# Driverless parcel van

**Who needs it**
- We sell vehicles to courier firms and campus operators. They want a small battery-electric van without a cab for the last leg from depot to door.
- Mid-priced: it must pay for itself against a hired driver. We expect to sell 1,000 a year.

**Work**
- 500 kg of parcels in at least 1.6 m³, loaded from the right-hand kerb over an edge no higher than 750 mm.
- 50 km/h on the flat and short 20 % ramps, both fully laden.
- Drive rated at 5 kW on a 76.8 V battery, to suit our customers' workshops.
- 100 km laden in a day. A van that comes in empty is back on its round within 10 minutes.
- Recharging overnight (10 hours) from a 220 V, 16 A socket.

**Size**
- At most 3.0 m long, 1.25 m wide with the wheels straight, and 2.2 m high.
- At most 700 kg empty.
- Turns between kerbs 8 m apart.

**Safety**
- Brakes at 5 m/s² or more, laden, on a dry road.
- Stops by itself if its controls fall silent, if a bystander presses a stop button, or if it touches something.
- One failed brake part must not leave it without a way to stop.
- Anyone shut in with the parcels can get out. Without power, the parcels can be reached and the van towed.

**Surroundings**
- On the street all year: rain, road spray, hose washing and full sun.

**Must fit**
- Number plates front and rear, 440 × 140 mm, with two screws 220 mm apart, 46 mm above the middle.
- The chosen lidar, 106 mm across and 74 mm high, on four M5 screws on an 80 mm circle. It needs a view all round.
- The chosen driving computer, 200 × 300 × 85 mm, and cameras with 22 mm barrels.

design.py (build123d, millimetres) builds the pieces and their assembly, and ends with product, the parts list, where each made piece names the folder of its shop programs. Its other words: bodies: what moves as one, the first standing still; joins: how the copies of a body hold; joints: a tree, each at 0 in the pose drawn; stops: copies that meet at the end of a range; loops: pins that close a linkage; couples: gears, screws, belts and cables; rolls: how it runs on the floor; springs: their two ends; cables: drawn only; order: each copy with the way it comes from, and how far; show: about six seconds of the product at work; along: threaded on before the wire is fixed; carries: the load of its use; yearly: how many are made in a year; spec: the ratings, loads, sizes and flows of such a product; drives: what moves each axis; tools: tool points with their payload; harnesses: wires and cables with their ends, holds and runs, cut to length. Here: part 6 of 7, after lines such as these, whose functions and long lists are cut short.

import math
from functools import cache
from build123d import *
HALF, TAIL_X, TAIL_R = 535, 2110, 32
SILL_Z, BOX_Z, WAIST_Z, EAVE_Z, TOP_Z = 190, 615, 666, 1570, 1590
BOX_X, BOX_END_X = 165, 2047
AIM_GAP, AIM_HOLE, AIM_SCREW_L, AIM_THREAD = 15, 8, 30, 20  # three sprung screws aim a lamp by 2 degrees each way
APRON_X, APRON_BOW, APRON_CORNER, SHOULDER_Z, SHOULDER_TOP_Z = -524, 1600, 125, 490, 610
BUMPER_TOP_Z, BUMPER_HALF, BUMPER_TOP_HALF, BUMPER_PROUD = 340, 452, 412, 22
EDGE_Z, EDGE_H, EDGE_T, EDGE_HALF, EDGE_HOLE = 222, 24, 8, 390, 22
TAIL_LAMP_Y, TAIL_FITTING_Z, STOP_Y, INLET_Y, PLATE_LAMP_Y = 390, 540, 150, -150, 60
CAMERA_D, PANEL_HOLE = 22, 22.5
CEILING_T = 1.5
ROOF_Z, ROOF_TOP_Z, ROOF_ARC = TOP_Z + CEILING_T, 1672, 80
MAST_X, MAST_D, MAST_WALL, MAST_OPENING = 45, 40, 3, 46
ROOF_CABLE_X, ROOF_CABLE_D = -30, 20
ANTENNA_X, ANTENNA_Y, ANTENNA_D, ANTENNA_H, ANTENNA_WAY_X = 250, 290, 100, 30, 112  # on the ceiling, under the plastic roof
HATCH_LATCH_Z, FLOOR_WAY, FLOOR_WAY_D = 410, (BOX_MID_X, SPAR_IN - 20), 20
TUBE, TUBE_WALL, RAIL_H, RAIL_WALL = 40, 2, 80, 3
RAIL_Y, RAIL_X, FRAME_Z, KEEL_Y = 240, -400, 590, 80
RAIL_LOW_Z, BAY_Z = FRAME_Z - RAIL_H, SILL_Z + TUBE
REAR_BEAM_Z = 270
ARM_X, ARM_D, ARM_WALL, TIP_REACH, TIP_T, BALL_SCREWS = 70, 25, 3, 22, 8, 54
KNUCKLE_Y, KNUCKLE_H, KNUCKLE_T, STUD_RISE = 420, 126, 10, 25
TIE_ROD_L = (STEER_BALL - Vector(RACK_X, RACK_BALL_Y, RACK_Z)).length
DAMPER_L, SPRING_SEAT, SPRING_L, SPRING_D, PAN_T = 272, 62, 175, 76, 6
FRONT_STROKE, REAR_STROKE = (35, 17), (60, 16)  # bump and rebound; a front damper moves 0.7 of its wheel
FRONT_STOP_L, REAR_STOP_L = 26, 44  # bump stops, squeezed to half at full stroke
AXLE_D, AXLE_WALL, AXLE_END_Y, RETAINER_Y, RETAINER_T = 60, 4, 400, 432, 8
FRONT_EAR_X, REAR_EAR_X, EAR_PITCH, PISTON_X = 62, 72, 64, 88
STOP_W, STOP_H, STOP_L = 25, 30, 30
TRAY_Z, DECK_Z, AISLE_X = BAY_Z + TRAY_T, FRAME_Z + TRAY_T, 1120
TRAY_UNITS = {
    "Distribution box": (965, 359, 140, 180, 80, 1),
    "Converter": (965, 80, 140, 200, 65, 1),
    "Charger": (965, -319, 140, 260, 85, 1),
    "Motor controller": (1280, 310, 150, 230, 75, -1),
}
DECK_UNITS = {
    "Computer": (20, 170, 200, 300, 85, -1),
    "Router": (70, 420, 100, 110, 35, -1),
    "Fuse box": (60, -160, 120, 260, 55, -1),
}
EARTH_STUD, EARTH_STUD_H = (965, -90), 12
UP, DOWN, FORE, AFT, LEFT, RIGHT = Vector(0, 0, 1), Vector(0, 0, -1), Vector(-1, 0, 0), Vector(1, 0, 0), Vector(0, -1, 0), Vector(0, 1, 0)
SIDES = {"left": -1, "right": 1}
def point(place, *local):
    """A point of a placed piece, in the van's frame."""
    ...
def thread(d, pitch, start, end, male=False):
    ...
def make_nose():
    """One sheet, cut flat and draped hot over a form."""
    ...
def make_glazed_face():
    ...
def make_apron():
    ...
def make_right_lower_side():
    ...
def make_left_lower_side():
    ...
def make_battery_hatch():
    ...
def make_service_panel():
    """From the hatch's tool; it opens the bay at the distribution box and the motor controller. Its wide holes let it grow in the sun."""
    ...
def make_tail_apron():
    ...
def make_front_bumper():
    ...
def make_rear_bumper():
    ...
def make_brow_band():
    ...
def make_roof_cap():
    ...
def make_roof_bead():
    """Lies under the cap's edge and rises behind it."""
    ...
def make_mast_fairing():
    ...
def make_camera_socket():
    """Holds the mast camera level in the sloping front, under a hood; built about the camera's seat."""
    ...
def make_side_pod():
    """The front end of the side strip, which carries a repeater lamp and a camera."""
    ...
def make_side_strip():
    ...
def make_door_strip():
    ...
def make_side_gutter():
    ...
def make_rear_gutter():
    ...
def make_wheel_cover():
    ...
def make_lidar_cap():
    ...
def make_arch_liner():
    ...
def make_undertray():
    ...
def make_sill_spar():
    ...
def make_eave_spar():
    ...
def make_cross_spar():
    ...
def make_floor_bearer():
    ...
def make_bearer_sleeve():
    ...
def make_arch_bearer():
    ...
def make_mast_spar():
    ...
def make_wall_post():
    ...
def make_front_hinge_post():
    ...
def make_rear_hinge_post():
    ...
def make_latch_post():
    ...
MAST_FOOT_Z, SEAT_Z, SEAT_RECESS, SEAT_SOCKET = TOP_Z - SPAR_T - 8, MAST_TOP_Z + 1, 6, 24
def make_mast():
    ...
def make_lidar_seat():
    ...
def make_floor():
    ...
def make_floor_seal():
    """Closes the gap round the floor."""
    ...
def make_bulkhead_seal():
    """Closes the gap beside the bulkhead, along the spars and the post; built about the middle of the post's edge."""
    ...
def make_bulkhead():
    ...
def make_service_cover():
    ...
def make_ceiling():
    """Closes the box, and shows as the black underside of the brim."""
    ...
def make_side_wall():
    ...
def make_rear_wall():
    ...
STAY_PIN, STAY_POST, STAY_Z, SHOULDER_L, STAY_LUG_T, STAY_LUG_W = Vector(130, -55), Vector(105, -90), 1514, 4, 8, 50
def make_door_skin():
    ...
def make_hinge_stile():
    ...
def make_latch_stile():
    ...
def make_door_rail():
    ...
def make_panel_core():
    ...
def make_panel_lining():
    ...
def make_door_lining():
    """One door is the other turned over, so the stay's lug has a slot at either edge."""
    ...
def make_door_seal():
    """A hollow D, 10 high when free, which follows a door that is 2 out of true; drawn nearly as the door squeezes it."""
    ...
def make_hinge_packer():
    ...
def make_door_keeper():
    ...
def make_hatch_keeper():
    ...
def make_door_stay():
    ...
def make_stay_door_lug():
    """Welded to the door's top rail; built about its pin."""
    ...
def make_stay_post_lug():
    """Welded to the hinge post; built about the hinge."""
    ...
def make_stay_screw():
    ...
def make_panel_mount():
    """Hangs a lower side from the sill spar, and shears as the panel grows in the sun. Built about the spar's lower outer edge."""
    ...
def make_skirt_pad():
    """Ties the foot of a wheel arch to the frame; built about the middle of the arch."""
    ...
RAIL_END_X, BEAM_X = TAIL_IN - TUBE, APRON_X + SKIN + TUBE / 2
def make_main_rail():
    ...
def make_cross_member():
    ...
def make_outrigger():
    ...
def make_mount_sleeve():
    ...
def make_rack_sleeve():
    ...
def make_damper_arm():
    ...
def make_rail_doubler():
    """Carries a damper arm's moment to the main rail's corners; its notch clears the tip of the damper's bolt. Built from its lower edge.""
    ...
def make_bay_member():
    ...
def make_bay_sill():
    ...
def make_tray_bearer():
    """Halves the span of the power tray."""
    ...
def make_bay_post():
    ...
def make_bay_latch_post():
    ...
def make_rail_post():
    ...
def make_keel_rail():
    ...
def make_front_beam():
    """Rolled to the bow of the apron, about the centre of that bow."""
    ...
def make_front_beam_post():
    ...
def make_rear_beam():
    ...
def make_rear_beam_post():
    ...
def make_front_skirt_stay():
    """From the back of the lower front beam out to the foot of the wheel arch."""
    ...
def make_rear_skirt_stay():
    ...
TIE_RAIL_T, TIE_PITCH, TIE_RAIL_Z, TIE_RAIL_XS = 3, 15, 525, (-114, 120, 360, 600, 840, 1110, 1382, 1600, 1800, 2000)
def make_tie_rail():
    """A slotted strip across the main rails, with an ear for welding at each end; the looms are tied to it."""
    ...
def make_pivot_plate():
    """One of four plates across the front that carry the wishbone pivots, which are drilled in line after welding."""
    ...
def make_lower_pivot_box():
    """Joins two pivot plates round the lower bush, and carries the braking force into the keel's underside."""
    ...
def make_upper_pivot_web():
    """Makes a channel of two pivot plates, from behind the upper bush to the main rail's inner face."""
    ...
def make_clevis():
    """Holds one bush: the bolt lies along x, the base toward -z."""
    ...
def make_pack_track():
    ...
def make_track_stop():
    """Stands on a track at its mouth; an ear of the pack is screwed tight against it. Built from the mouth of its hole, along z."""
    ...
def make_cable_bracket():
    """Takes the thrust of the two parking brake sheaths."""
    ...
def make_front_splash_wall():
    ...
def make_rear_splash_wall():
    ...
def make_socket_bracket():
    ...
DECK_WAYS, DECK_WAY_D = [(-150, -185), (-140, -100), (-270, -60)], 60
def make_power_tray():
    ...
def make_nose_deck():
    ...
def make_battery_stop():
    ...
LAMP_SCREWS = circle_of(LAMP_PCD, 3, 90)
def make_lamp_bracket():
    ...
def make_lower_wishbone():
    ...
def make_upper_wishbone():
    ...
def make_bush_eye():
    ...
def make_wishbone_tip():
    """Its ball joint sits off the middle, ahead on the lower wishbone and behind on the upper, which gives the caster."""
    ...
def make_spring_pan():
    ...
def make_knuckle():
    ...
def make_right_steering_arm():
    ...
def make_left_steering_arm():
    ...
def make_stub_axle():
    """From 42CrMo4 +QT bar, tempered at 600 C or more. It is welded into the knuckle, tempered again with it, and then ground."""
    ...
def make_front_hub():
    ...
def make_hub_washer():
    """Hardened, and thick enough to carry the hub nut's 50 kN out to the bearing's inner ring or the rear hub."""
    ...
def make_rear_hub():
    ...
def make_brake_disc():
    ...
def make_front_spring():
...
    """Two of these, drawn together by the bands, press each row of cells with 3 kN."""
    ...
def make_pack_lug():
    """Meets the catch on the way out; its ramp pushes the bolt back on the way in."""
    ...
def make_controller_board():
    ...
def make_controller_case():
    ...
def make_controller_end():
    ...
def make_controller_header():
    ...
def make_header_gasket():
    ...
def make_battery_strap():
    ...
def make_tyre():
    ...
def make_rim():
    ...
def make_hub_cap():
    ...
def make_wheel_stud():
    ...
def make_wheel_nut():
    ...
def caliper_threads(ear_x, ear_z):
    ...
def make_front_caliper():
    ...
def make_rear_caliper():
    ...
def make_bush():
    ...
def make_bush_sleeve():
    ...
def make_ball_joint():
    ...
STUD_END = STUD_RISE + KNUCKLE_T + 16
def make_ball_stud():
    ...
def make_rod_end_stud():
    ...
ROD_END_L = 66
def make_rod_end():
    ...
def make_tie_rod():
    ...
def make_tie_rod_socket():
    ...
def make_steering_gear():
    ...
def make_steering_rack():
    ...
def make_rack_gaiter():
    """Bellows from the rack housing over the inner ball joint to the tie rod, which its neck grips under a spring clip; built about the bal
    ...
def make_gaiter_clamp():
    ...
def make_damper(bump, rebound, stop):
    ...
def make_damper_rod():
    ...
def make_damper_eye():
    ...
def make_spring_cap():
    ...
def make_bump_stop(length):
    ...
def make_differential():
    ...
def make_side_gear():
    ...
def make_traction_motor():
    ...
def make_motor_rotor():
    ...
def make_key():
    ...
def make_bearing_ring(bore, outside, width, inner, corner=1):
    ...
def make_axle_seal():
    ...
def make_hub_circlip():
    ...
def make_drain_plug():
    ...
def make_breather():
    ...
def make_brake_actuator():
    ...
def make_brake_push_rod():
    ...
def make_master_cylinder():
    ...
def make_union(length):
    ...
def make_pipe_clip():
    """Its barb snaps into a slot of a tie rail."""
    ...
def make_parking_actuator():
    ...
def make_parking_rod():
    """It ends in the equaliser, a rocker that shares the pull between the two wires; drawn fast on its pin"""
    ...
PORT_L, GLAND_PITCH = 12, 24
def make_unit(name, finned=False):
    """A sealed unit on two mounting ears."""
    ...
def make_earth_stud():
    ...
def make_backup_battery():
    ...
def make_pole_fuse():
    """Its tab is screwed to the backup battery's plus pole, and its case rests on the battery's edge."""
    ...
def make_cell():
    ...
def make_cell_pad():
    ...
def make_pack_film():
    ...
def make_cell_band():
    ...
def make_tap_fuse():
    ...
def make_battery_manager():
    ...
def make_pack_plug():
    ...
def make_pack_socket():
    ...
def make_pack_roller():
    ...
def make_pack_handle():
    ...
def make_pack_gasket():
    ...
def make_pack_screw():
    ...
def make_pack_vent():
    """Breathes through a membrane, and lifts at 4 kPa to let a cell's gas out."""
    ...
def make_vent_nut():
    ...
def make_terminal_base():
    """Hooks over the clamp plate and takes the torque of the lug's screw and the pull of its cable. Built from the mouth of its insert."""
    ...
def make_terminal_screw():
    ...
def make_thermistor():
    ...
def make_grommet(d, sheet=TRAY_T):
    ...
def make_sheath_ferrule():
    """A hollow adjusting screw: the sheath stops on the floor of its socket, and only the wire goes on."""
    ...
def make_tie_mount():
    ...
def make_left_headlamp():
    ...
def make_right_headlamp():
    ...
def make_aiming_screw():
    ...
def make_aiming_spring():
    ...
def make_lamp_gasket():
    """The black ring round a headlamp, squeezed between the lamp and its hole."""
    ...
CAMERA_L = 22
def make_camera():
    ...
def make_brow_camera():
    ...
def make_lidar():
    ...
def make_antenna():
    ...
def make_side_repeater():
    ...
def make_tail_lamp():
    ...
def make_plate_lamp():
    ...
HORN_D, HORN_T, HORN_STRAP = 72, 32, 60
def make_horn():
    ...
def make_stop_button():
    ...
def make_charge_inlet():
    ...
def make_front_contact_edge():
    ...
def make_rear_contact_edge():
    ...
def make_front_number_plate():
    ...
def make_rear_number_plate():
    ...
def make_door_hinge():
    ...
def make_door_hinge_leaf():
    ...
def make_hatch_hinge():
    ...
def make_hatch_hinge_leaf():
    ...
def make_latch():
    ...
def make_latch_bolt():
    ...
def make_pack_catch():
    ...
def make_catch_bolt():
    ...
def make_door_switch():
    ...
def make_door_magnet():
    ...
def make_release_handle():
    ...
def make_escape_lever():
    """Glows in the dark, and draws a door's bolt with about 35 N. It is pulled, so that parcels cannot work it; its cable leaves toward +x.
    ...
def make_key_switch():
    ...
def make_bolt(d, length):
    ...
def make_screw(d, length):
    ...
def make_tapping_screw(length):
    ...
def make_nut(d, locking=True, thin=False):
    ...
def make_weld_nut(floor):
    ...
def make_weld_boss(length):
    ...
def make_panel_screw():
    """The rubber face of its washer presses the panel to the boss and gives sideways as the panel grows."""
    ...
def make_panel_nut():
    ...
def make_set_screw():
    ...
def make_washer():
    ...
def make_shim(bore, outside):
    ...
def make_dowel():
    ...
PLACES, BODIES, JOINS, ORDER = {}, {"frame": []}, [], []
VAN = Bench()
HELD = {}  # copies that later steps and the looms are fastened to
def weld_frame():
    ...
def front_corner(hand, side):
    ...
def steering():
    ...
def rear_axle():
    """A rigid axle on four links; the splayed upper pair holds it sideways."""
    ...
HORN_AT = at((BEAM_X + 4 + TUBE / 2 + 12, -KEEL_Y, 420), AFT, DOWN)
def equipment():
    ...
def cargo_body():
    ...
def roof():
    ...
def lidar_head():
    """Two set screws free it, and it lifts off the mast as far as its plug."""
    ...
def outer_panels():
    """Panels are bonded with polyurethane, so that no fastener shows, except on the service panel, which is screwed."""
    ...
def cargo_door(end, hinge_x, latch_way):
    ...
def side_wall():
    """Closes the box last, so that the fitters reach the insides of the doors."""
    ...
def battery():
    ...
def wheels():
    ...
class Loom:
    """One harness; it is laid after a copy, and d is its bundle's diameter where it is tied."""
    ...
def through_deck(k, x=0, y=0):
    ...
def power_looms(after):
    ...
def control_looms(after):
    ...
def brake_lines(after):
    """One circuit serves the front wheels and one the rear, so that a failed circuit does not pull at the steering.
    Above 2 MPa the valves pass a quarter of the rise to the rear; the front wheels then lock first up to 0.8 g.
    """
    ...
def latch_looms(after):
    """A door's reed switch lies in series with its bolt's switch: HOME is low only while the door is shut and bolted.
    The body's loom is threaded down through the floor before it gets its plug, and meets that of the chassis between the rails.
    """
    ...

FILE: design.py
def lamp_looms(after):
    loom = Loom("Nose lamp loom", after, 7, "tape")
    hub = loom.on_deck(-180, 205)
    for name, socket in (("lamps", "J2"), ("signals", "J3"), ("sound", "J4")):
        loom.run(loom.board(name, 2, socket), hub)
    front, right, left = loom.on_deck(-388, 150), loom.on_deck(-215, 290), loom.on_deck(-388, -150)
    loom.run(hub, right, loom.on_deck(-110, 475, AFT), loom.back_of("right repeater", "Side repeater", 2, CAMERA_L))
    loom.run(right, (-235, 335, 710), loom.back_of("right lamp", "Right headlamp", 1, PORT_L, "Superseal 4"))
    loom.run(hub, (-280, 240, 612), front, left, loom.on_deck(-355, -400), loom.on_deck(-110, -475, AFT), loom.back_of("left repeater", "Side repeater", 1, CAMERA_L))
    loom.run(left, (-345, -195, 700), (-275, -255, 775), loom.back_of("left lamp", "Left headlamp", 1, PORT_L, "Superseal 4"))
    loom.end("edge", "Front contact edge-1", "lead", (APRON_X - BUMPER_PROUD, 0, EDGE_Z), AFT)
    post = loom.mount("Front beam post-2", (BEAM_X + 4 + TUBE / 2, KEEL_Y, 350), AFT, UP)
    loom.run(front, (-425, 70, 590), post, (-455, 15, 235), "edge")
    loom.run(post, (-440, 40, 405), (-375, -50, 375), loom.end("horn", "Horn-1", "Superseal 2", point(HORN_AT, HORN_STRAP, 0, HORN_T), AFT, RIGHT))
    for k, hand in enumerate(SIDES, 1):
        loom.pair(("GND", f"OUT{k}"), "lamps", f"{hand} lamp", "0.75 mm2", 2, (k + 8, k), colours=("black", "white"))
        loom.wire(f"OUT{k + 2}", f"lamps.{k + 2}", f"{hand} lamp.3", "0.5 mm2 blue", 0.25)
        loom.wire(f"OUT{k + 6}", f"signals.{k + 2}", f"{hand} lamp.4", "0.5 mm2 yellow", 0.25)
        loom.pair(("GND", f"OUT{k + 4}"), "signals", f"{hand} repeater", "0.5 mm2", 0.1, (k + 8, k), colours=("black", "brown"))
    loom.pair(("GND", "OUT11"), "sound", "horn", "0.5 mm2", 1.5, (3, 4), colours=("black", "green"))
    loom.pair(("EDGE", "GND"), "signals", "edge", "0.5 mm2", 0.01, (7, 8), colours=("grey", "black"))
    loom = Loom("Tail loom", after, 8, "tape")
    lane = loom.under_floor(-195, 7, 9)
    shared = {k: loom.splice(f"{name} splice", (TIE_RAIL_XS[7] + 50 * (k - 6), -195, TIE_RAIL_Z - 4.5), AFT) for k, name in ((7, "brake"), (8, "tail"), (9, "reverse"))}
    cross = [loom.mount(HELD["members"][BOX_END_X], (BOX_END_X - TUBE / 2, y, FRAME_Z - TUBE / 2), FORE, RIGHT) for y in (-100, 80)]
    loom.run(loom.board("bay", 1, "J3"), (1170, -375, 320), (1260, -200, 470), *lane[:2], *shared.values(), lane[2], *cross, (2010, 135, 540),
        loom.back_of("stop", "Stop button", 1, CAMERA_L, "screw"))
    for k, (hand, side) in enumerate(SIDES.items(), 1):
        rail = loom.mount(f"Main rail-{k}", (BOX_END_X - 45, side * RAIL_Y, RAIL_LOW_Z), DOWN, RIGHT)
        loom.run(*([lane[-1]], [cross[1], (2040, 170, 520)])[k - 1], rail, loom.back_of(f"{hand} lamp", "Tail lamp", k, CAMERA_L, "Superseal 5"))
        loom.pair(("GND", f"OUT{k + 4}"), "bay", f"{hand} lamp", "0.5 mm2", 0.8, (k + 8, k), colours=("black", "brown"))
    for (k, splice), colour in zip(shared.items(), ("green", "white", "blue")):
        for end in (f"bay.{k - 4}", *[f"{hand} lamp.{k - 4}" for hand in SIDES]):
            loom.wire(f"OUT{k}", end, f"{splice}.1", f"0.5 mm2 {colour}", 0.5)
    loom.run(cross[0], (2005, 20, 540), loom.back_of("plate lamp", "Plate lamp", 1, CAMERA_L))
    loom.wire("GND", "bay.11", "plate lamp.1", "0.5 mm2 black", 0.1)
    loom.wire("OUT8", f"{shared[8]}.1", "plate lamp.2", "0.5 mm2 white", 0.1)
    loom.end("edge", "Rear contact edge-1", "lead", (TAIL_X + BUMPER_PROUD, 0, EDGE_Z), FORE)
    loom.run(cross[0], (2015, -40, 500), loom.mount("Rear beam-1", (RAIL_END_X, -20, REAR_BEAM_Z), FORE, UP), "edge")
    loom.pair(("EDGE", "GND"), "bay", "edge", "0.5 mm2", 0.01, (7, 8), colours=("grey", "black"))
    loom.run(cross[0], (2040, -55, 535), loom.end("cap", "Charge inlet-1", "lead", (TAIL_X - CAMERA_L + 4, INLET_Y + 11, TAIL_FITTING_Z), RIGHT))
    for net, start, end in (("+12V", "bay.12", "stop.1"), ("LOOP", "stop.2", "cap.1"), ("STOP", "cap.2", "bay.6")):
        loom.wire(net, start, end, "0.75 mm2 violet", 0.3)
    loom, (x, y, _, width, *_) = Loom("Earth strap", after, 4), TRAY_UNITS["Charger"]
    loom.end("charger", "Charger-1", "screw", (x, y + width / 2, TRAY_Z + 30), RIGHT)
    loom.run("charger", loom.end("stud", "Earth stud-1", "ring M6", (*EARTH_STUD, TRAY_Z + EARTH_STUD_H), LEFT, UP))
    loom.wire("PE", "charger.1", "stud.1", "4 mm2 green-yellow", 0)
    loom = Loom("Mains cable", after, 9)
    loom.run(loom.port("charger", "Charger", "mains"), (1060, -220, 475), *loom.under_floor(INLET_Y, 7, 9), loom.back_of("inlet", "Charge inlet", 1, CAMERA_L, "mould"))
    loom.cable("3x1.5 rubber mains cable", 9, "charger", "inlet", cores=[["L", "1", "1", "brown", 11], ["N", "2", "2", "blue", 11], ["PE", "3", "3", "green-yellow", 0]])


def sensor_looms(after):
    def up_the_bulkhead(loom, y):
        top = loom.mount("Computer-1", (-10, y, DECK_Z + DECK_UNITS["Computer"][4]), UP, AFT)
        return [top, *[loom.on_bulkhead(y - shift, z) for shift, z in ((0, 1060), (50, 1240), (100, 1420))]]

    loom = Loom("Lidar cable", after, 6)
    loom.run(loom.port("computer", "Computer", "lidar"), (-165, 104, 700), *up_the_bulkhead(loom, 106), (MAST_X, 0, MAST_FOOT_Z), (MAST_X, 0, TOP_Z),
        loom.back_of("lidar", "Lidar", 1, 0, "M12 8"))
    loom.cable("Cat6", 6, "computer", "lidar", amps=1)
    loom = Loom("Mast camera cable", after, 3)
    loom.run(loom.port("video", "Computer", "video 1"), (-128, 146, 680), *up_the_bulkhead(loom, 146), (ROOF_CABLE_X, 0, TOP_Z), (ROOF_CABLE_X, 0, ROOF_TOP_Z),
        loom.back_of("camera", "Camera", 1, CAMERA_L, "lead"))
    loom.cable("coax", 3, "video", "camera", amps=0.2)
    loom = Loom("Nose camera loom", after, 4)
    top, *wall = up_the_bulkhead(loom, 194)
    loom.run(top, *wall, (-60, 70, 1525), loom.mount("Ceiling-1", (-200, 50, TOP_Z), DOWN, AFT), (-280, 60, 1560), loom.back_of("camera 2", "Brow camera", 1, CAMERA_L, "SMA"))
    for k, side in enumerate(SIDES.values(), 3):
        loom.run(wall[0], loom.on_bulkhead(side * 400, 1110, RIGHT), loom.on_bulkhead(side * 478, 900), (100, side * 470, 740),
            loom.back_of(f"camera {k}", "Camera", k, CAMERA_L, "SMA"))
    for k in (2, 3, 4):
        loom.run(loom.port(f"video {k}", "Computer", f"video {k}"), (-128, 128 + 22 * k, 680), top)
        loom.cable("coax", 3, f"video {k}", f"camera {k}", amps=0.2)
    loom = Loom("Antenna leads", "Antenna-1", 5)
    wall = [loom.on_bulkhead(ANTENNA_Y + shift, z) for shift, z in ((0, 1460), (20, 1260), (40, 1060))]
    loom.run(loom.end("antenna", "Antenna-1", "lead", (ANTENNA_X - ANTENNA_D / 2, ANTENNA_Y, ROOF_Z + 18), FORE), (ANTENNA_WAY_X + 25, ANTENNA_Y, ROOF_Z + 26),
        (ANTENNA_WAY_X, ANTENNA_Y, TOP_Z), *wall)
    for name in ("satellite", "mobile"):
        loom.run(wall[-1], loom.port(name, "Router", name))
        loom.cable("coax", 3, "antenna", name, amps=0.05)
    loom = Loom("Key switch lead", after, 4, "tape")
    loom.run(loom.port("fuses", "Fuse box", "key"), loom.on_bulkhead(-60, 1060), loom.on_bulkhead(240, 1165, RIGHT), loom.back_of("key", "Key switch", 1, CAMERA_L))
    loom.pair(("BATTERY", "KEY"), "fuses", "key", "0.5 mm2", 0.3, colours=("red", "yellow"))
    loom = Loom("Rear camera cable", "@rear axle", 3)
    loom.run(loom.port("video", "Computer", "rear video"), (-230, 0, 650), through_deck(2, -14, -10), (-240, 20, 520), *loom.under_floor(45, 1, 10),
        loom.back_of("camera", "Camera", 2, CAMERA_L, "SMA"))
    loom.cable("coax", 3, "video", "camera", amps=0.2)
    loom = Loom("Router link", "Pack socket-1", 6)
    loom.run(loom.port("computer", "Computer", "router"), loom.on_deck(-185, 355), loom.port("router", "Router", "link"))
    loom.cable("Cat6", 6, "computer", "router", amps=0.7)


weld_frame()
for hand, side in SIDES.items():
    front_corner(hand, side)
steering()
rear_axle()
equipment()
power_looms("Pack socket-1")
control_looms("Pack socket-1")
brake_lines("Pack socket-1")
cargo_body()
latch_looms("Bolt M10x100-1")
battery()
roof()
outer_panels()
cargo_door("front", BOX_X, AFT)
cargo_door("rear", BOX_END_X, FORE)
side_wall()
lidar_head()
lamp_looms("Pack socket-1")
sensor_looms("Undertray-1")
wheels()


# ---- Materials, finishes and catalogue names

STEEL, STRONG, GEAR_STEEL = "mild steel S235", "structural steel S355", "case-hardening steel 16MnCr5"
SECTION, SHEET, ASA = "aluminium 6063-T6", "aluminium 5052-H32", "ASA"
WHITE, WHITE_PAINT, BLACK, FRAME = "#f4f5f8 plastic", "#f4f5f8 paint", "#17191b plastic", "black paint"
BUSH = "bonded rubber suspension bush with spherical sleeve, 12 x 30 x 50"
BALL_JOINT = "sealed suspension ball joint, two-bolt flange, M12 stud with 1 : 8 taper"
ROD_END = "sealed tie rod end M12 with 1 : 8 taper"
INNER_ROD = "inner tie rod with axial ball joint M12"
STEERING = "steer-by-wire rack actuator with 12 V 400 W servo motor, worm gear, angle sensor and CAN controller"
FRONT_DAMPER, REAR_DAMPER = (f"coil-over damper {DAMPER_L}, stroke {sum(stroke)}, with polyurethane bump stop" for stroke in (FRONT_STROKE, REAR_STROKE))
DIFFERENTIAL = "open bevel differential gearbox, splines ISO 4156 33z x 1m x 30"
MOTOR = "permanent-magnet traction motor 72 V 5 kW, 12 kW peak, with resolver"
BRAKE_SERVO = "ball screw brake actuator 12 V 3 kN with two isolated supply inputs, CAN controller, pressure input and wired stop input"
PARKING = "self-locking parking brake cable actuator 12 V 1.5 kN with equaliser, hand release and CAN controller"
DOOR_HINGE, FLAP_HINGE = "stainless door hinge 60", "stainless flap hinge 60 with 105 degree stop"
LATCH = "slam bolt latch with geared lead screw actuator 12 V 10 W 250 N, metal case, bolt switch and release cable eyes"
CATCH = "hand spring bolt 12 with pull knob"
HEADLAMP = "round LED headlamp 146 mm, 12 V 24 W: beam, daytime ring and amber turn ring, common earth"


def made(folder, material, finish):
    return {"folder": folder, "material": material, "finish": finish}


def bought(name, grams=None, finish=None, **more):
    return {"bought": name, **({"grams": grams} if grams else {}), **({"finish": finish} if finish else {}), **more}


BARREL_THREAD = [thread(CAMERA_D, 1.5, (0, 0, -1), (0, 0, -CAMERA_L), male=True)]
UNION_THREAD = [thread(12, 1.75, (0, 0, 0), (0, 0, UNION_SPIGOT), male=True)]
AIM_THREADS = [thread(5, 0.8, (x, y, AIM_GAP), (x, y, AIM_GAP + AIM_THREAD)) for x, y in LAMP_SCREWS]
STUD_THREAD = [thread(12, 1.75, (0, 0, STUD_RISE + KNUCKLE_T - 1), (0, 0, STUD_END), male=True)]


if __name__ == "__main__":
    assembly = Compound(children=[
        *[place * make_nose() for place in PLACES["Nose"]],  # Nose
        *[place * make_glazed_face() for place in PLACES["Glazed face"]],  # Glazed face
        *[place * make_apron() for place in PLACES["Apron"]],  # Apron
        *[place * make_right_lower_side() for place in PLACES["Right lower side"]],  # Right lower side
        *[place * make_left_lower_side() for place in PLACES["Left lower side"]],  # Left lower side
        *[place * make_battery_hatch() for place in PLACES["Battery hatch"]],  # Battery hatch
        *[place * make_service_panel() for place in PLACES["Service panel"]],  # Service panel
        *[place * make_tail_apron() for place in PLACES["Tail apron"]],  # Tail apron
        *[place * make_front_bumper() for place in PLACES["Front bumper"]],  # Front bumper
        *[place * make_rear_bumper() for place in PLACES["Rear bumper"]],  # Rear bumper
        *[place * make_brow_band() for place in PLACES["Brow band"]],  # Brow band
        *[place * make_roof_cap() for place in PLACES["Roof cap"]],  # Roof cap
        *[place * make_roof_bead() for place in PLACES["Roof bead"]],  # Roof bead
        *[place * make_mast_fairing() for place in PLACES["Mast fairing"]],  # Mast fairing
        *[place * make_camera_socket() for place in PLACES["Camera socket"]],  # Camera socket
        *[place * make_side_pod() for place in PLACES["Side pod"]],  # Side pod
        *[place * make_side_strip() for place in PLACES["Side strip"]],  # Side strip
        *[place * make_door_strip() for place in PLACES["Door strip"]],  # Door strip
        *[place * make_side_gutter() for place in PLACES["Side gutter"]],  # Side gutter
        *[place * make_rear_gutter() for place in PLACES["Rear gutter"]],  # Rear gutter
        *[place * make_wheel_cover() for place in PLACES["Wheel cover"]],  # Wheel cover
        *[place * make_lidar_cap() for place in PLACES["Lidar cap"]],  # Lidar cap
        *[place * make_arch_liner() for place in PLACES["Arch liner"]],  # Arch liner
        *[place * make_undertray() for place in PLACES["Undertray"]],  # Undertray
        *[place * make_sill_spar() for place in PLACES["Sill spar"]],  # Sill spar
        *[place * make_eave_spar() for place in PLACES["Eave spar"]],  # Eave spar
        *[place * make_cross_spar() for place in PLACES["Cross spar"]],  # Cross spar
        *[place * make_floor_bearer() for place in PLACES["Floor bearer"]],  # Floor bearer
        *[place * make_bearer_sleeve() for place in PLACES["Bearer sleeve"]],  # Bearer sleeve
        *[place * make_arch_bearer() for place in PLACES["Arch bearer"]],  # Arch bearer
        *[place * make_mast_spar() for place in PLACES["Mast spar"]],  # Mast spar
        *[place * make_wall_post() for place in PLACES["Wall post"]],  # Wall post
        *[place * make_front_hinge_post() for place in PLACES["Front hinge post"]],  # Front hinge post
        *[place * make_rear_hinge_post() for place in PLACES["Rear hinge post"]],  # Rear hinge post
        *[place * make_latch_post() for place in PLACES["Latch post"]],  # Latch post
        *[place * make_mast() for place in PLACES["Mast"]],  # Mast
        *[place * make_lidar_seat() for place in PLACES["Lidar seat"]],  # Lidar seat
        *[place * make_floor() for place in PLACES["Floor"]],  # Floor
        *[place * make_floor_seal() for place in PLACES["Floor seal"]],  # Floor seal
        *[place * make_bulkhead_seal() for place in PLACES["Bulkhead seal"]],  # Bulkhead seal
        *[place * make_bulkhead() for place in PLACES["Bulkhead"]],  # Bulkhead
        *[place * make_service_cover() for place in PLACES["Service cover"]],  # Service cover
        *[place * make_ceiling() for place in PLACES["Ceiling"]],  # Ceiling
        *[place * make_side_wall() for place in PLACES["Side wall"]],  # Side wall
        *[place * make_rear_wall() for place in PLACES["Rear wall"]],  # Rear wall
        *[place * make_door_skin() for place in PLACES["Door skin"]],  # Door skin
        *[place * make_hinge_stile() for place in PLACES["Hinge stile"]],  # Hinge stile
        *[place * make_latch_stile() for place in PLACES["Latch stile"]],  # Latch stile
        *[place * make_door_rail() for place in PLACES["Door rail"]],  # Door rail
        *[place * make_panel_core() for place in PLACES["Panel core"]],  # Panel core
        *[place * make_panel_lining() for place in PLACES["Panel lining"]],  # Panel lining
        *[place * make_door_lining() for place in PLACES["Door lining"]],  # Door lining
        *[place * make_door_seal() for place in PLACES["Door seal"]],  # Door seal
        *[place * make_hinge_packer() for place in PLACES["Hinge packer"]],  # Hinge packer
        *[place * make_door_keeper() for place in PLACES["Door keeper"]],  # Door keeper
        *[place * make_hatch_keeper() for place in PLACES["Hatch keeper"]],  # Hatch keeper
        *[place * make_door_stay() for place in PLACES["Door stay"]],  # Door stay
        *[place * make_stay_door_lug() for place in PLACES["Stay door lug"]],  # Stay door lug
        *[place * make_stay_post_lug() for place in PLACES["Stay post lug"]],  # Stay post lug
        *[place * make_stay_screw() for place in PLACES["Stay screw"]],  # Stay screw
        *[place * make_panel_mount() for place in PLACES["Panel mount"]],  # Panel mount
        *[place * make_skirt_pad() for place in PLACES["Skirt pad"]],  # Skirt pad
        *[place * make_main_rail() for place in PLACES["Main rail"]],  # Main rail
        *[place * make_cross_member() for place in PLACES["Cross member"]],  # Cross member
        *[place * make_outrigger() for place in PLACES["Outrigger"]],  # Outrigger
        *[place * make_mount_sleeve() for place in PLACES["Mount sleeve"]],  # Mount sleeve
        *[place * make_rack_sleeve() for place in PLACES["Rack sleeve"]],  # Rack sleeve
        *[place * make_damper_arm() for place in PLACES["Damper arm"]],  # Damper arm

        *[place * make_rail_doubler() for place in PLACES["Rail doubler"]],  # Rail doubler
        *[place * make_bay_member() for place in PLACES["Bay member"]],  # Bay member
        *[place * make_bay_sill() for place in PLACES["Bay sill"]],  # Bay sill
        *[place * make_tray_bearer() for place in PLACES["Tray bearer"]],  # Tray bearer
        *[place * make_bay_post() for place in PLACES["Bay post"]],  # Bay post
        *[place * make_bay_latch_post() for place in PLACES["Bay latch post"]],  # Bay latch post
        *[place * make_rail_post() for place in PLACES["Rail post"]],  # Rail post
        *[place * make_keel_rail() for place in PLACES["Keel rail"]],  # Keel rail
        *[place * make_front_beam() for place in PLACES["Front beam"]],  # Front beam
        *[place * make_front_beam_post() for place in PLACES["Front beam post"]],  # Front beam post
        *[place * make_rear_beam() for place in PLACES["Rear beam"]],  # Rear beam
        *[place * make_rear_beam_post() for place in PLACES["Rear beam post"]],  # Rear beam post
        *[place * make_front_skirt_stay() for place in PLACES["Front skirt stay"]],  # Front skirt stay
        *[place * make_rear_skirt_stay() for place in PLACES["Rear skirt stay"]],  # Rear skirt stay
        *[place * make_tie_rail() for place in PLACES["Tie rail"]],  # Tie rail
        *[place * make_pivot_plate() for place in PLACES["Pivot plate"]],  # Pivot plate
        *[place * make_lower_pivot_box() for place in PLACES["Lower pivot box"]],  # Lower pivot box
        *[place * make_upper_pivot_web() for place in PLACES["Upper pivot web"]],  # Upper pivot web
        *[place * make_clevis() for place in PLACES["Clevis"]],  # Clevis
        *[place * make_pack_track() for place in PLACES["Pack track"]],  # Pack track
        *[place * make_track_stop() for place in PLACES["Track stop"]],  # Track stop
        *[place * make_cable_bracket() for place in PLACES["Cable bracket"]],  # Cable bracket
        *[place * make_front_splash_wall() for place in PLACES["Front splash wall"]],  # Front splash wall
        *[place * make_rear_splash_wall() for place in PLACES["Rear splash wall"]],  # Rear splash wall
        *[place * make_socket_bracket() for place in PLACES["Socket bracket"]],  # Socket bracket
        *[place * make_power_tray() for place in PLACES["Power tray"]],  # Power tray
        *[place * make_nose_deck() for place in PLACES["Nose deck"]],  # Nose deck
        *[place * make_battery_stop() for place in PLACES["Battery stop"]],  # Battery stop
        *[place * make_lamp_bracket() for place in PLACES["Lamp bracket"]],  # Lamp bracket
        *[place * make_lower_wishbone() for place in PLACES["Lower wishbone"]],  # Lower wishbone
        *[place * make_upper_wishbone() for place in PLACES["Upper wishbone"]],  # Upper wishbone
        *[place * make_bush_eye() for place in PLACES["Bush eye"]],  # Bush eye
        *[place * make_wishbone_tip() for place in PLACES["Wishbone tip"]],  # Wishbone tip
        *[place * make_spring_pan() for place in PLACES["Spring pan"]],  # Spring pan
        *[place * make_knuckle() for place in PLACES["Knuckle"]],  # Knuckle
        *[place * make_left_steering_arm() for place in PLACES["Left steering arm"]],  # Left steering arm
        *[place * make_right_steering_arm() for place in PLACES["Right steering arm"]],  # Right steering arm
        *[place * make_stub_axle() for place in PLACES["Stub axle"]],  # Stub axle
        *[place * make_front_hub() for place in PLACES["Front hub"]],  # Front hub
        *[place * make_rear_hub() for place in PLACES["Rear hub"]],  # Rear hub
        *[place * make_brake_disc() for place in PLACES["Brake disc"]],  # Brake disc
        *[place * make_front_spring() for place in PLACES["Front spring"]],  # Front spring
        *[place * make_rear_spring() for place in PLACES["Rear spring"]],  # Rear spring
        *[place * make_lower_link() for place in PLACES["Lower link"]],  # Lower link
        *[place * make_upper_link() for place in PLACES["Upper link"]],  # Upper link
        *[place * make_link_saddle() for place in PLACES["Link saddle"]],  # Link saddle
        *[place * make_stabiliser_bar() for place in PLACES["Stabiliser bar"]],  # Stabiliser bar
        *[place * make_stabiliser_bush() for place in PLACES["Stabiliser bush"]],  # Stabiliser bush
        *[place * make_axle_tube() for place in PLACES["Axle tube"]],  # Axle tube
        *[place * make_axle_flange() for place in PLACES["Axle flange"]],  # Axle flange
        *[place * make_axle_end() for place in PLACES["Axle end"]],  # Axle end
        *[place * make_axle_bracket() for place in PLACES["Axle bracket"]],  # Axle bracket
        *[place * make_hose_tab() for place in PLACES["Hose tab"]],  # Hose tab
        *[place * make_hose_bracket() for place in PLACES["Hose bracket"]],  # Hose bracket
        *[place * make_bearing_retainer() for place in PLACES["Bearing retainer"]],  # Bearing retainer
        *[place * make_half_shaft() for place in PLACES["Half shaft"]],  # Half shaft
        *[place * make_motor_pinion() for place in PLACES["Motor pinion"]],  # Motor pinion
        *[place * make_counter_gear() for place in PLACES["Counter gear"]],  # Counter gear
        *[place * make_countershaft() for place in PLACES["Countershaft"]],  # Countershaft
        *[place * make_gear_spacer() for place in PLACES["Gear spacer"]],  # Gear spacer
        *[place * make_final_gear() for place in PLACES["Final gear"]],  # Final gear
        *[place * make_gear_case() for place in PLACES["Gear case"]],  # Gear case
        *[place * make_gear_case_cover() for place in PLACES["Gear case cover"]],  # Gear case cover
        *[place * make_pack_tray() for place in PLACES["Pack tray"]],  # Pack tray
        *[place * make_pack_handle_end() for place in PLACES["Pack handle end"]],  # Pack handle end
        *[place * make_pack_plug_end() for place in PLACES["Pack plug end"]],  # Pack plug end
        *[place * make_pack_end_lip() for place in PLACES["Pack end lip"]],  # Pack end lip
        *[place * make_pack_lid() for place in PLACES["Pack lid"]],  # Pack lid
        *[place * make_busbar() for place in PLACES["Busbar"]],  # Busbar
        *[place * make_pole_tab() for place in PLACES["Pole tab"]],  # Pole tab
        *[place * make_clamp_plate() for place in PLACES["Clamp plate"]],  # Clamp plate
        *[place * make_pack_lug() for place in PLACES["Pack lug"]],  # Pack lug
        *[place * make_controller_board() for place in PLACES["Controller board"]],  # Controller board
        *[place * make_controller_case() for place in PLACES["Controller case"]],  # Controller case
        *[place * make_controller_end() for place in PLACES["Controller end"]],  # Controller end
        *[place * make_controller_header() for place in PLACES["Controller header"]],  # Controller header
        *[place * make_header_gasket() for place in PLACES["Header gasket"]],  # Header gasket
        *[place * make_battery_strap() for place in PLACES["Battery strap"]],  # Battery strap
        *[place * make_tyre() for place in PLACES["Tyre"]],  # Tyre
        *[place * make_rim() for place in PLACES["Rim"]],  # Rim
        *[place * make_hub_cap() for place in PLACES["Hub cap"]],  # Hub cap
        *[place * make_wheel_stud() for place in PLACES["Wheel stud"]],  # Wheel stud
        *[place * make_front_caliper() for place in PLACES["Front caliper"]],  # Front caliper
        *[place * make_rear_caliper() for place in PLACES["Rear caliper"]],  # Rear caliper
        *[place * make_bush() for place in PLACES["Bush"]],  # Bush
        *[place * make_bush_sleeve() for place in PLACES["Bush sleeve"]],  # Bush sleeve
        *[place * make_ball_joint() for place in PLACES["Ball joint"]],  # Ball joint
        *[place * make_ball_stud() for place in PLACES["Ball stud"]],  # Ball stud
        *[place * make_rod_end_stud() for place in PLACES["Rod end stud"]],  # Rod end stud
        *[place * make_rod_end() for place in PLACES["Rod end"]],  # Rod end
        *[place * make_tie_rod() for place in PLACES["Tie rod"]],  # Tie rod
        *[place * make_tie_rod_socket() for place in PLACES["Tie rod socket"]],  # Tie rod socket
        *[place * make_steering_gear() for place in PLACES["Steering gear"]],  # Steering gear
        *[place * make_steering_rack() for place in PLACES["Steering rack"]],  # Steering rack
        *[place * make_rack_gaiter() for place in PLACES["Rack gaiter"]],  # Rack gaiter
        *[place * make_gaiter_clamp() for place in PLACES["Gaiter clamp"]],  # Gaiter clamp
        *[place * make_damper_eye() for place in PLACES["Damper eye"]],  # Damper eye
        *[place * make_spring_cap() for place in PLACES["Spring cap"]],  # Spring cap
        *[place * make_differential() for place in PLACES["Differential"]],  # Differential
        *[place * make_side_gear() for place in PLACES["Side gear"]],  # Side gear
        *[place * make_traction_motor() for place in PLACES["Traction motor"]],  # Traction motor
        *[place * make_motor_rotor() for place in PLACES["Motor rotor"]],  # Motor rotor
        *[place * make_key() for place in PLACES["Key"]],  # Key
        *[place * make_axle_seal() for place in PLACES["Axle seal"]],  # Axle seal
        *[place * make_hub_circlip() for place in PLACES["Hub circlip"]],  # Hub circlip
        *[place * make_drain_plug() for place in PLACES["Oil plug"]],  # Oil plug
        *[place * make_breather() for place in PLACES["Breather"]],  # Breather
        *[place * make_brake_actuator() for place in PLACES["Brake actuator"]],  # Brake actuator
        *[place * make_brake_push_rod() for place in PLACES["Brake push rod"]],  # Brake push rod
        *[place * make_master_cylinder() for place in PLACES["Master cylinder"]],  # Master cylinder
        *[place * make_union(UNION_L) for place in PLACES["Hose union"]],  # Hose union
        *[place * make_union(VALVE_L) for place in PLACES["Brake valve"]],  # Brake valve
        *[place * make_pipe_clip() for place in PLACES["Pipe clip"]],  # Pipe clip
        *[place * make_parking_actuator() for place in PLACES["Parking actuator"]],  # Parking actuator
        *[place * make_parking_rod() for place in PLACES["Parking rod"]],  # Parking rod
        *[place * make_earth_stud() for place in PLACES["Earth stud"]],  # Earth stud
        *[place * make_backup_battery() for place in PLACES["Backup battery"]],  # Backup battery
        *[place * make_pole_fuse() for place in PLACES["Pole fuse"]],  # Pole fuse
        *[place * make_cell() for place in PLACES["Cell"]],  # Cell
        *[place * make_cell_pad() for place in PLACES["Cell pad"]],  # Cell pad
        *[place * make_pack_film() for place in PLACES["Pack film"]],  # Pack film
        *[place * make_cell_band() for place in PLACES["Cell band"]],  # Cell band
        *[place * make_tap_fuse() for place in PLACES["Tap fuse"]],  # Tap fuse
        *[place * make_battery_manager() for place in PLACES["Battery manager"]],  # Battery manager
        *[place * make_pack_plug() for place in PLACES["Pack plug"]],  # Pack plug
        *[place * make_pack_socket() for place in PLACES["Pack socket"]],  # Pack socket
        *[place * make_pack_roller() for place in PLACES["Pack roller"]],  # Pack roller
        *[place * make_pack_handle() for place in PLACES["Pack handle"]],  # Pack handle
        *[place * make_pack_gasket() for place in PLACES["Pack gasket"]],  # Pack gasket
        *[place * make_pack_screw() for place in PLACES["Pack screw"]],  # Pack screw
        *[place * make_pack_vent() for place in PLACES["Pack vent"]],  # Pack vent
        *[place * make_vent_nut() for place in PLACES["Vent nut"]],  # Vent nut
        *[place * make_terminal_base() for place in PLACES["Terminal base"]],  # Terminal base
        *[place * make_terminal_screw() for place in PLACES["Terminal screw"]],  # Terminal screw
        *[place * make_thermistor() for place in PLACES["Thermistor"]],  # Thermistor
        *[place * make_tie_mount() for place in PLACES["Tie mount"]],  # Tie mount
        *[place * make_left_headlamp() for place in PLACES["Left headlamp"]],  # Left headlamp
        *[place * make_right_headlamp() for place in PLACES["Right headlamp"]],  # Right headlamp
        *[place * make_aiming_screw() for place in PLACES["Aiming screw"]],  # Aiming screw
        *[place * make_aiming_spring() for place in PLACES["Aiming spring"]],  # Aiming spring
        *[place * make_lamp_gasket() for place in PLACES["Lamp gasket"]],  # Lamp gasket
        *[place * make_camera() for place in PLACES["Camera"]],  # Camera
        *[place * make_brow_camera() for place in PLACES["Brow camera"]],  # Brow camera
        *[place * make_lidar() for place in PLACES["Lidar"]],  # Lidar
        *[place * make_antenna() for place in PLACES["Antenna"]],  # Antenna
        *[place * make_side_repeater() for place in PLACES["Side repeater"]],  # Side repeater
        *[place * make_tail_lamp() for place in PLACES["Tail lamp"]],  # Tail lamp
        *[place * make_plate_lamp() for place in PLACES["Plate lamp"]],  # Plate lamp
        *[place * make_horn() for place in PLACES["Horn"]],  # Horn
        *[place * make_stop_button() for place in PLACES["Stop button"]],  # Stop button
        *[place * make_charge_inlet() for place in PLACES["Charge inlet"]],  # Charge inlet
        *[place * make_front_contact_edge() for place in PLACES["Front contact edge"]],  # Front contact edge
        *[place * make_rear_contact_edge() for place in PLACES["Rear contact edge"]],  # Rear contact edge
        *[place * make_front_number_plate() for place in PLACES["Front number plate"]],  # Front number plate
        *[place * make_rear_number_plate() for place in PLACES["Rear number plate"]],  # Rear number plate
        *[place * make_door_hinge() for place in PLACES["Door hinge"]],  # Door hinge
        *[place * make_door_hinge_leaf() for place in PLACES["Door hinge leaf"]],  # Door hinge leaf
        *[place * make_hatch_hinge() for place in PLACES["Hatch hinge"]],  # Hatch hinge
        *[place * make_hatch_hinge_leaf() for place in PLACES["Hatch hinge leaf"]],  # Hatch hinge leaf
        *[place * make_latch() for place in PLACES["Latch"]],  # Latch
        *[place * make_latch_bolt() for place in PLACES["Latch bolt"]],  # Latch bolt
        *[place * make_pack_catch() for place in PLACES["Pack catch"]],  # Pack catch
        *[place * make_catch_bolt() for place in PLACES["Catch bolt"]],  # Catch bolt
        *[place * make_door_switch() for place in PLACES["Door switch"]],  # Door switch
        *[place * make_door_magnet() for place in PLACES["Door magnet"]],  # Door magnet
        *[place * make_release_handle() for place in PLACES["Release handle"]],  # Release handle
        *[place * make_escape_lever() for place in PLACES["Escape lever"]],  # Escape lever
        *[place * make_key_switch() for place in PLACES["Key switch"]],  # Key switch
        *[place * make_panel_nut() for place in PLACES["Panel nut"]],  # Panel nut
        *[place * make_set_screw() for place in PLACES["Set screw"]],  # Set screw
        *[place * make_hub_washer() for place in PLACES["Washer M20"]],  # Washer M20
        *[place * make_washer() for place in PLACES["Mount washer"]],  # Mount washer
        *[place * make_shim(60, 75) for place in PLACES["Differential shim"]],  # Differential shim
        *[place * make_shim(37, 47) for place in PLACES["Counter shim"]],  # Counter shim
        *[place * make_dowel() for place in PLACES["Dowel"]],  # Dowel
        *[place * make_damper(*FRONT_STROKE, FRONT_STOP_L) for place in PLACES["Front damper"]],  # Front damper
        *[place * make_damper(*REAR_STROKE, REAR_STOP_L) for place in PLACES["Rear damper"]],  # Rear damper
        *[place * make_damper_rod() for place in PLACES["Front damper rod"]],  # Front damper rod
        *[place * make_damper_rod() for place in PLACES["Rear damper rod"]],  # Rear damper rod
        *[place * make_bump_stop(FRONT_STOP_L) for place in PLACES["Front bump stop"]],  # Front bump stop
        *[place * make_bump_stop(REAR_STOP_L) for place in PLACES["Rear bump stop"]],  # Rear bump stop
        *[place * make_bearing_ring(30, 60, 37, inner=True, corner=2.5) for place in PLACES["Hub bearing inner"]],  # Hub bearing inner
        *[place * make_bearing_ring(30, 60, 37, inner=False) for place in PLACES["Hub bearing outer"]],  # Hub bearing outer
        *[place * make_bearing_ring(35, 72, 17, inner=True) for place in PLACES["Axle bearing inner"]],  # Axle bearing inner
        *[place * make_bearing_ring(35, 72, 17, inner=False) for place in PLACES["Axle bearing outer"]],  # Axle bearing outer
        *[place * make_bearing_ring(45, 75, 16, inner=True) for place in PLACES["Differential bearing inner"]],  # Differential bearing inner
        *[place * make_bearing_ring(45, 75, 16, inner=False) for place in PLACES["Differential bearing outer"]],  # Differential bearing outer
        *[place * make_bearing_ring(20, 47, 14, inner=True) for place in PLACES["Counter bearing inner"]],  # Counter bearing inner
        *[place * make_bearing_ring(20, 47, 14, inner=False) for place in PLACES["Counter bearing outer"]],  # Counter bearing outer
        *[place * make_unit("Distribution box") for place in PLACES["Distribution box"]],  # Distribution box
        *[place * make_unit("Converter", finned=True) for place in PLACES["Converter"]],  # Converter
        *[place * make_unit("Charger", finned=True) for place in PLACES["Charger"]],  # Charger
        *[place * make_unit("Motor controller", finned=True) for place in PLACES["Motor controller"]],  # Motor controller
        *[place * make_unit("Computer", finned=True) for place in PLACES["Computer"]],  # Computer
        *[place * make_unit("Router") for place in PLACES["Router"]],  # Router
        *[place * make_unit("Fuse box") for place in PLACES["Fuse box"]],  # Fuse box
        *[place * make_grommet(DECK_WAY_D) for place in PLACES["Deck grommet"]],  # Deck grommet
        *[place * make_grommet(FLOOR_WAY_D) for place in PLACES["Floor grommet"]],  # Floor grommet
        *[place * make_grommet(MAST_OPENING) for place in PLACES["Mast grommet"]],  # Mast grommet
        *[place * make_grommet(ROOF_CABLE_D, CEILING_T) for place in PLACES["Ceiling grommet"]],  # Ceiling grommet
        *[place * make_sheath_ferrule() for place in PLACES["Sheath ferrule"]],  # Sheath ferrule
        *[place * make_weld_nut(0) for place in PLACES["Weld nut"]],  # Weld nut
        *[place * make_weld_nut(2) for place in PLACES["Blind weld nut"]],  # Blind weld nut
        *[place * make_weld_boss(12) for place in PLACES["Weld boss"]],  # Weld boss
        *[place * make_weld_boss(27) for place in PLACES["Long weld boss"]],  # Long weld boss
        *[place * make_panel_screw() for place in PLACES["Panel screw"]],  # Panel screw
        *[place * make_bolt(12, 80) for place in PLACES["Bolt M12x80"]],  # Bolt M12x80
        *[place * make_bolt(10, 100) for place in PLACES["Bolt M10x100"]],  # Bolt M10x100
        *[place * make_bolt(8, 65) for place in PLACES["Bolt M8x65"]],  # Bolt M8x65
        *[place * make_screw(10, 20) for place in PLACES["Screw M10x20"]],  # Screw M10x20
        *[place * make_screw(10, 18) for place in PLACES["Screw M10x18"]],  # Screw M10x18
        *[place * make_screw(8, 20) for place in PLACES["Screw M8x20"]],  # Screw M8x20
        *[place * make_screw(8, 35) for place in PLACES["Screw M8x35"]],  # Screw M8x35
        *[place * make_screw(8, 100) for place in PLACES["Screw M8x100"]],  # Screw M8x100
        *[place * make_screw(5, 30) for place in PLACES["Screw M5x30"]],  # Screw M5x30
        *[place * make_screw(5, 10) for place in PLACES["Screw M5x10"]],  # Screw M5x10
        *[place * make_screw(5, 12) for place in PLACES["Screw M5x12"]],  # Screw M5x12
        *[place * make_screw(5, 14) for place in PLACES["Screw M5x14"]],  # Screw M5x14
        *[place * make_tapping_screw(16) for place in PLACES["Tapping screw"]],  # Tapping screw
        *[place * make_tapping_screw(22) for place in PLACES["Long tapping screw"]],  # Long tapping screw
        *[place * make_nut(5) for place in PLACES["Lock nut M5"]],  # Lock nut M5
        *[place * make_nut(8) for place in PLACES["Lock nut M8"]],  # Lock nut M8
        *[place * make_nut(10) for place in PLACES["Lock nut M10"]],  # Lock nut M10
        *[place * make_nut(12) for place in PLACES["Lock nut M12"]],  # Lock nut M12
        *[place * make_nut(20) for place in PLACES["Hub nut"]],  # Hub nut
        *[place * make_wheel_nut() for place in PLACES["Wheel nut"]],  # Wheel nut
        *[place * make_nut(12, locking=False, thin=True) for place in PLACES["Jam nut"]],  # Jam nut
    ])

product = {
    "name": "Autonomous delivery van",
    "yearly": 1000,
    "pieces": {
        "Nose": made("nose", ASA, WHITE),
        "Glazed face": made("glazed_face", "PC", "#0f2238 plastic"),
        "Apron": made("apron", ASA, WHITE),
        "Right lower side": made("right_lower_side", ASA, WHITE),
        "Left lower side": made("left_lower_side", ASA, WHITE),
        "Battery hatch": made("battery_hatch", ASA, WHITE),
        "Service panel": made("service_panel", ASA, WHITE),
        "Tail apron": made("tail_apron", ASA, WHITE),
        "Front bumper": made("front_bumper", "PC-ABS", BLACK),
        "Rear bumper": made("rear_bumper", "PC-ABS", BLACK),
        "Brow band": made("brow_band", ASA, BLACK),
        "Roof cap": made("roof_cap", ASA, WHITE),
        "Roof bead": bought("elastic polyurethane adhesive, gunned as a bead 16 x 16", 1500, "black rubber", material="TPU"),
        "Mast fairing": made("mast_fairing", ASA, WHITE),
        "Camera socket": made("camera_socket", "PA12", WHITE_PAINT),
        "Side pod": made("side_pod", ASA, BLACK),
        "Side strip": made("side_strip", "PVC", BLACK),
        "Door strip": made("door_strip", "PVC", BLACK),
        "Side gutter": made("side_gutter", "PVC", BLACK),
        "Rear gutter": made("rear_gutter", "PVC", BLACK),
        "Wheel cover": made("wheel_cover", "PC-ABS", WHITE),
        "Lidar cap": made("lidar_cap", ASA, WHITE),
        "Arch liner": made("arch_liner", "PP", BLACK),
        "Undertray": made("undertray", "PP", BLACK),
        "Sill spar": made("sill_spar", SECTION, "aluminium"),
        "Eave spar": made("eave_spar", SECTION, "aluminium"),
        "Cross spar": made("cross_spar", SECTION, "aluminium"),
        "Floor bearer": made("floor_bearer", SECTION, "aluminium"),
        "Bearer sleeve": made("bearer_sleeve", SECTION, "aluminium"),
        "Arch bearer": made("arch_bearer", SECTION, "aluminium"),
        "Mast spar": made("mast_spar", SECTION, "aluminium"),
        "Wall post": made("wall_post", SECTION, "aluminium"),
        "Front hinge post": made("front_hinge_post", SECTION, "aluminium"),
        "Rear hinge post": made("rear_hinge_post", SECTION, "aluminium"),
        "Latch post": made("latch_post", SECTION, "aluminium"),
        "Mast": made("mast", SECTION, "aluminium"),
        "Lidar seat": made("lidar_seat", "aluminium 6061-T6", WHITE_PAINT),
        "Floor": made("floor", SHEET, "aluminium"),
        "Floor seal": bought("polyurethane seam sealer, gunned as a bead 5 x 5", 175, "black rubber", material="TPU"),
        "Bulkhead seal": bought("polyurethane seam sealer, gunned as a bead 8 x 12", 100, "black rubber", material="TPU"),
        "Bulkhead": made("bulkhead", SHEET, "aluminium"),
        "Service cover": made("service_cover", SHEET, "aluminium"),
        "Ceiling": made("ceiling", SHEET, "black paint"),
        "Side wall": made("side_wall", SHEET, WHITE_PAINT),
        "Rear wall": made("rear_wall", SHEET, WHITE_PAINT),
        "Door skin": made("door_skin", SHEET, WHITE_PAINT),
        "Hinge stile": made("hinge_stile", SECTION, "aluminium"),
        "Latch stile": made("latch_stile", SECTION, "aluminium"),
        "Door rail": made("door_rail", SECTION, "aluminium"),
        "Panel core": made("panel_core", "foam", "#d9d2a8 plastic"),
        "Panel lining": made("panel_lining", SHEET, "aluminium"),
        "Door lining": made("door_lining", SHEET, "aluminium"),
        "Door seal": bought("hollow EPDM D-seal 12 x 10, self-adhesive", 35, "black rubber", material="rubber EPDM"),
        "Hinge packer": made("hinge_packer", SHEET, "aluminium"),
        "Door keeper": made("door_keeper", "stainless steel 304", "stainless steel"),
        "Hatch keeper": made("hatch_keeper", "stainless steel 304", "stainless steel"),
        "Door stay": made("door_stay", "stainless steel 304", "stainless steel"),
        "Stay door lug": made("stay_door_lug", SHEET, "aluminium"),
        "Stay post lug": made("stay_post_lug", SHEET, "aluminium"),
        "Stay screw": bought("flat-head shoulder screw M8 x 20, shoulder 10 x 4", 14, "stainless steel",
            threads=[thread(8, 1.25, (0, 0, -SHOULDER_L - 1), (0, 0, -SHOULDER_L - 20), male=True)]),
        "Panel mount": bought("soft polyurethane corner profile 26 x 30, cut to 50", 32, "black rubber", material="TPU"),
        "Skirt pad": bought("soft polyurethane buffer strip 14 x 20, cut to 30", 8, "black rubber", material="TPU"),
        "Main rail": made("main_rail", STEEL, FRAME),
        "Cross member": made("cross_member", STEEL, FRAME),
        "Outrigger": made("outrigger", STEEL, FRAME),
        "Mount sleeve": made("mount_sleeve", STEEL, FRAME),
        "Rack sleeve": made("rack_sleeve", STEEL, FRAME),
        "Damper arm": made("damper_arm", STEEL, FRAME),
        "Rail doubler": made("rail_doubler", STRONG, FRAME),
        "Bay member": made("bay_member", STEEL, FRAME),
        "Bay sill": made("bay_sill", STEEL, FRAME),
        "Tray bearer": made("tray_bearer", STEEL, FRAME),
        "Bay post": made("bay_post", STEEL, FRAME),
        "Bay latch post": made("bay_latch_post", STEEL, FRAME),
        "Rail post": made("rail_post", STEEL, FRAME),
        "Keel rail": made("keel_rail", STEEL, FRAME),
        "Front beam": made("front_beam", STEEL, FRAME),
        "Front beam post": made("front_beam_post", STEEL, FRAME),
        "Rear beam": made("rear_beam", STEEL, FRAME),
        "Rear beam post": made("rear_beam_post", STEEL, FRAME),
        "Front skirt stay": made("front_skirt_stay", STEEL, FRAME),
        "Rear skirt stay": made("rear_skirt_stay", STEEL, FRAME),
        "Tie rail": made("tie_rail", STEEL, FRAME),
        "Pivot plate": made("pivot_plate", STRONG, FRAME),
        "Lower pivot box": made("lower_pivot_box", STRONG, FRAME),
        "Upper pivot web": made("upper_pivot_web", STRONG, FRAME),
        "Clevis": made("clevis", STEEL, FRAME),
        "Pack track": made("pack_track", STEEL, FRAME),
        "Track stop": {**made("track_stop", STRONG, FRAME), "threads": [thread(10, 1.5, (0, 0, 0), (0, 0, STOP_L))]},
        "Cable bracket": made("cable_bracket", STRONG, FRAME),
        "Front splash wall": made("front_splash_wall", "steel DC01", FRAME),
        "Rear splash wall": made("rear_splash_wall", "steel DC01", FRAME),
        "Socket bracket": made("socket_bracket", STEEL, FRAME),
        "Power tray": made("power_tray", STEEL, FRAME),
        "Nose deck": made("nose_deck", STEEL, FRAME),
        "Battery stop": made("battery_stop", STEEL, FRAME),
        "Lamp bracket": made("lamp_bracket", STEEL, FRAME),
        "Lower wishbone": made("lower_wishbone", STRONG, FRAME),
        "Upper wishbone": made("upper_wishbone", STRONG, FRAME),
        "Bush eye": made("bush_eye", STEEL, FRAME),
        "Wishbone tip": made("wishbone_tip", STRONG, FRAME),
        "Spring pan": made("spring_pan", STRONG, FRAME),
        "Knuckle": made("knuckle", STRONG, FRAME),
        "Left steering arm": made("left_steering_arm", STRONG, FRAME),
        "Right steering arm": made("right_steering_arm", STRONG, FRAME),
        "Stub axle": made("stub_axle", "alloy steel 42CrMo4", "steel"),
        "Front hub": made("front_hub", "steel C45", "blackened steel"),
        "Rear hub": made("rear_hub", "steel C45", "blackened steel"),
        "Brake disc": bought("brake disc 210 x 10, 4 x 100", 2300, "blackened steel", material="cast iron"),
        "Front spring": made("front_spring", "spring steel", "#b02a1e paint"),
        "Rear spring": made("rear_spring", "spring steel", "#b02a1e paint"),
        "Lower link": made("lower_link", STRONG, FRAME),
        "Upper link": made("upper_link", STRONG, FRAME),
        "Link saddle": made("link_saddle", STRONG, FRAME),
        "Stabiliser bar": made("stabiliser_bar", "alloy steel 42CrMo4", FRAME),
        "Stabiliser bush": bought("rubber stabiliser bush 20 x 30 x 40", 18, "black rubber", material="rubber NR"),
        "Axle tube": made("axle_tube", STRONG, FRAME),
        "Axle flange": made("axle_flange", STRONG, FRAME),
        "Axle end": made("axle_end", STRONG, FRAME),
        "Axle bracket": made("axle_bracket", STRONG, FRAME),
        "Hose tab": made("hose_tab", STEEL, FRAME),
        "Hose bracket": made("hose_bracket", STEEL, FRAME),
        "Bearing retainer": made("bearing_retainer", STEEL, "zinc steel"),
        "Half shaft": made("half_shaft", "alloy steel 42CrMo4", "steel"),
        "Motor pinion": made("motor_pinion", GEAR_STEEL, "steel"),
        "Counter gear": made("counter_gear", GEAR_STEEL, "steel"),
        "Countershaft": made("countershaft", GEAR_STEEL, "steel"),
        "Gear spacer": made("gear_spacer", STEEL, "steel"),
        "Final gear": made("final_gear", GEAR_STEEL, "steel"),
        "Gear case": made("gear_case", "aluminium A356", "aluminium"),
        "Gear case cover": made("gear_case_cover", "aluminium A356", "aluminium"),
        "Pack tray": made("pack_tray", STEEL, "dark grey paint"),
        "Pack handle end": made("pack_handle_end", STRONG, "dark grey paint"),
        "Pack plug end": made("pack_plug_end", STEEL, "dark grey paint"),
        "Pack end lip": made("pack_end_lip", STEEL, "dark grey paint"),
        "Pack lid": made("pack_lid", STEEL, "dark grey paint"),
        "Busbar": made("busbar", "aluminium 1050-H14", "aluminium"),
        "Pole tab": made("pole_tab", "aluminium 1050-H14", "aluminium"),
        "Clamp plate": made("clamp_plate", SHEET, "aluminium"),
        "Pack lug": made("pack_lug", STEEL, "dark grey paint"),
        "Controller board": made("controller_board", "FR4", "green"),
        "Controller case": made("controller_case", SECTION, "aluminium"),
        "Controller end": made("controller_end", SHEET, "aluminium"),
        "Controller header": bought("sealed right-angle board header, four 12-way Deutsch bays", 150, "dark grey plastic", material="PA66"),
        "Header gasket": bought("flat gasket of the four-bay board header", 3, "black rubber", material="rubber EPDM"),
        "Battery strap": made("battery_strap", STEEL, "zinc steel"),
        "Tyre": bought("tyre 145/60 R13", 5200, "black rubber", material="rubber"),
        "Rim": bought("steel wheel 13 x 4.5J ET35, 4 x 100, 60 degree seats", 5400, "black paint", material="steel DC01"),
        "Hub cap": bought("snap-in hub dust cap 44", 8, WHITE, material="PP"),
        "Wheel stud": bought("wheel stud M12 x 1.5 x 36, knurled", 42, "zinc steel", threads=[thread(12, 1.5, (0, 0, -12), (0, 0, -36), male=True)]),
        "Front caliper": bought("floating brake caliper with pads, 38 mm piston", 2000, "zinc steel", threads=caliper_threads(FRONT_EAR_X, KNUCKLE_Y)),
        "Rear caliper": bought("floating brake caliper with pads and parking lever, 30 mm piston", 2100, "zinc steel",
            threads=caliper_threads(REAR_EAR_X, RETAINER_Y + RETAINER_T)),
        "Bush": bought(BUSH, 35, "black rubber", material="rubber NR"),
        "Bush sleeve": bought(BUSH, 55, "zinc steel"),
        "Ball joint": bought(BALL_JOINT, 260, "blackened steel", threads=[thread(8, 1.25, (x, 0, -TIP_T / 2), (x, 0, -15)) for x in (-BALL_SCREWS / 2, BALL_SCREWS / 2)]),
        "Ball stud": bought(BALL_JOINT, 85, "steel", threads=STUD_THREAD),
        "Rod end stud": bought(ROD_END, 85, "steel", threads=STUD_THREAD),
        "Rod end": bought(ROD_END, 210, "blackened steel", threads=[thread(12, 1.75, (ROD_END_L, 0, 0), (26, 0, 0))]),
        "Tie rod": bought(INNER_ROD, 180, "blackened steel", threads=[thread(12, 1.75, (0, 0, TIE_ROD_L - 85), (0, 0, TIE_ROD_L - 38), male=True)]),
        "Tie rod socket": bought(INNER_ROD, 140, "steel", threads=[thread(12, 1.75, (0, 0, -26), (0, 0, -42), male=True)]),
        "Steering gear": bought(STEERING, 6800, "aluminium"),
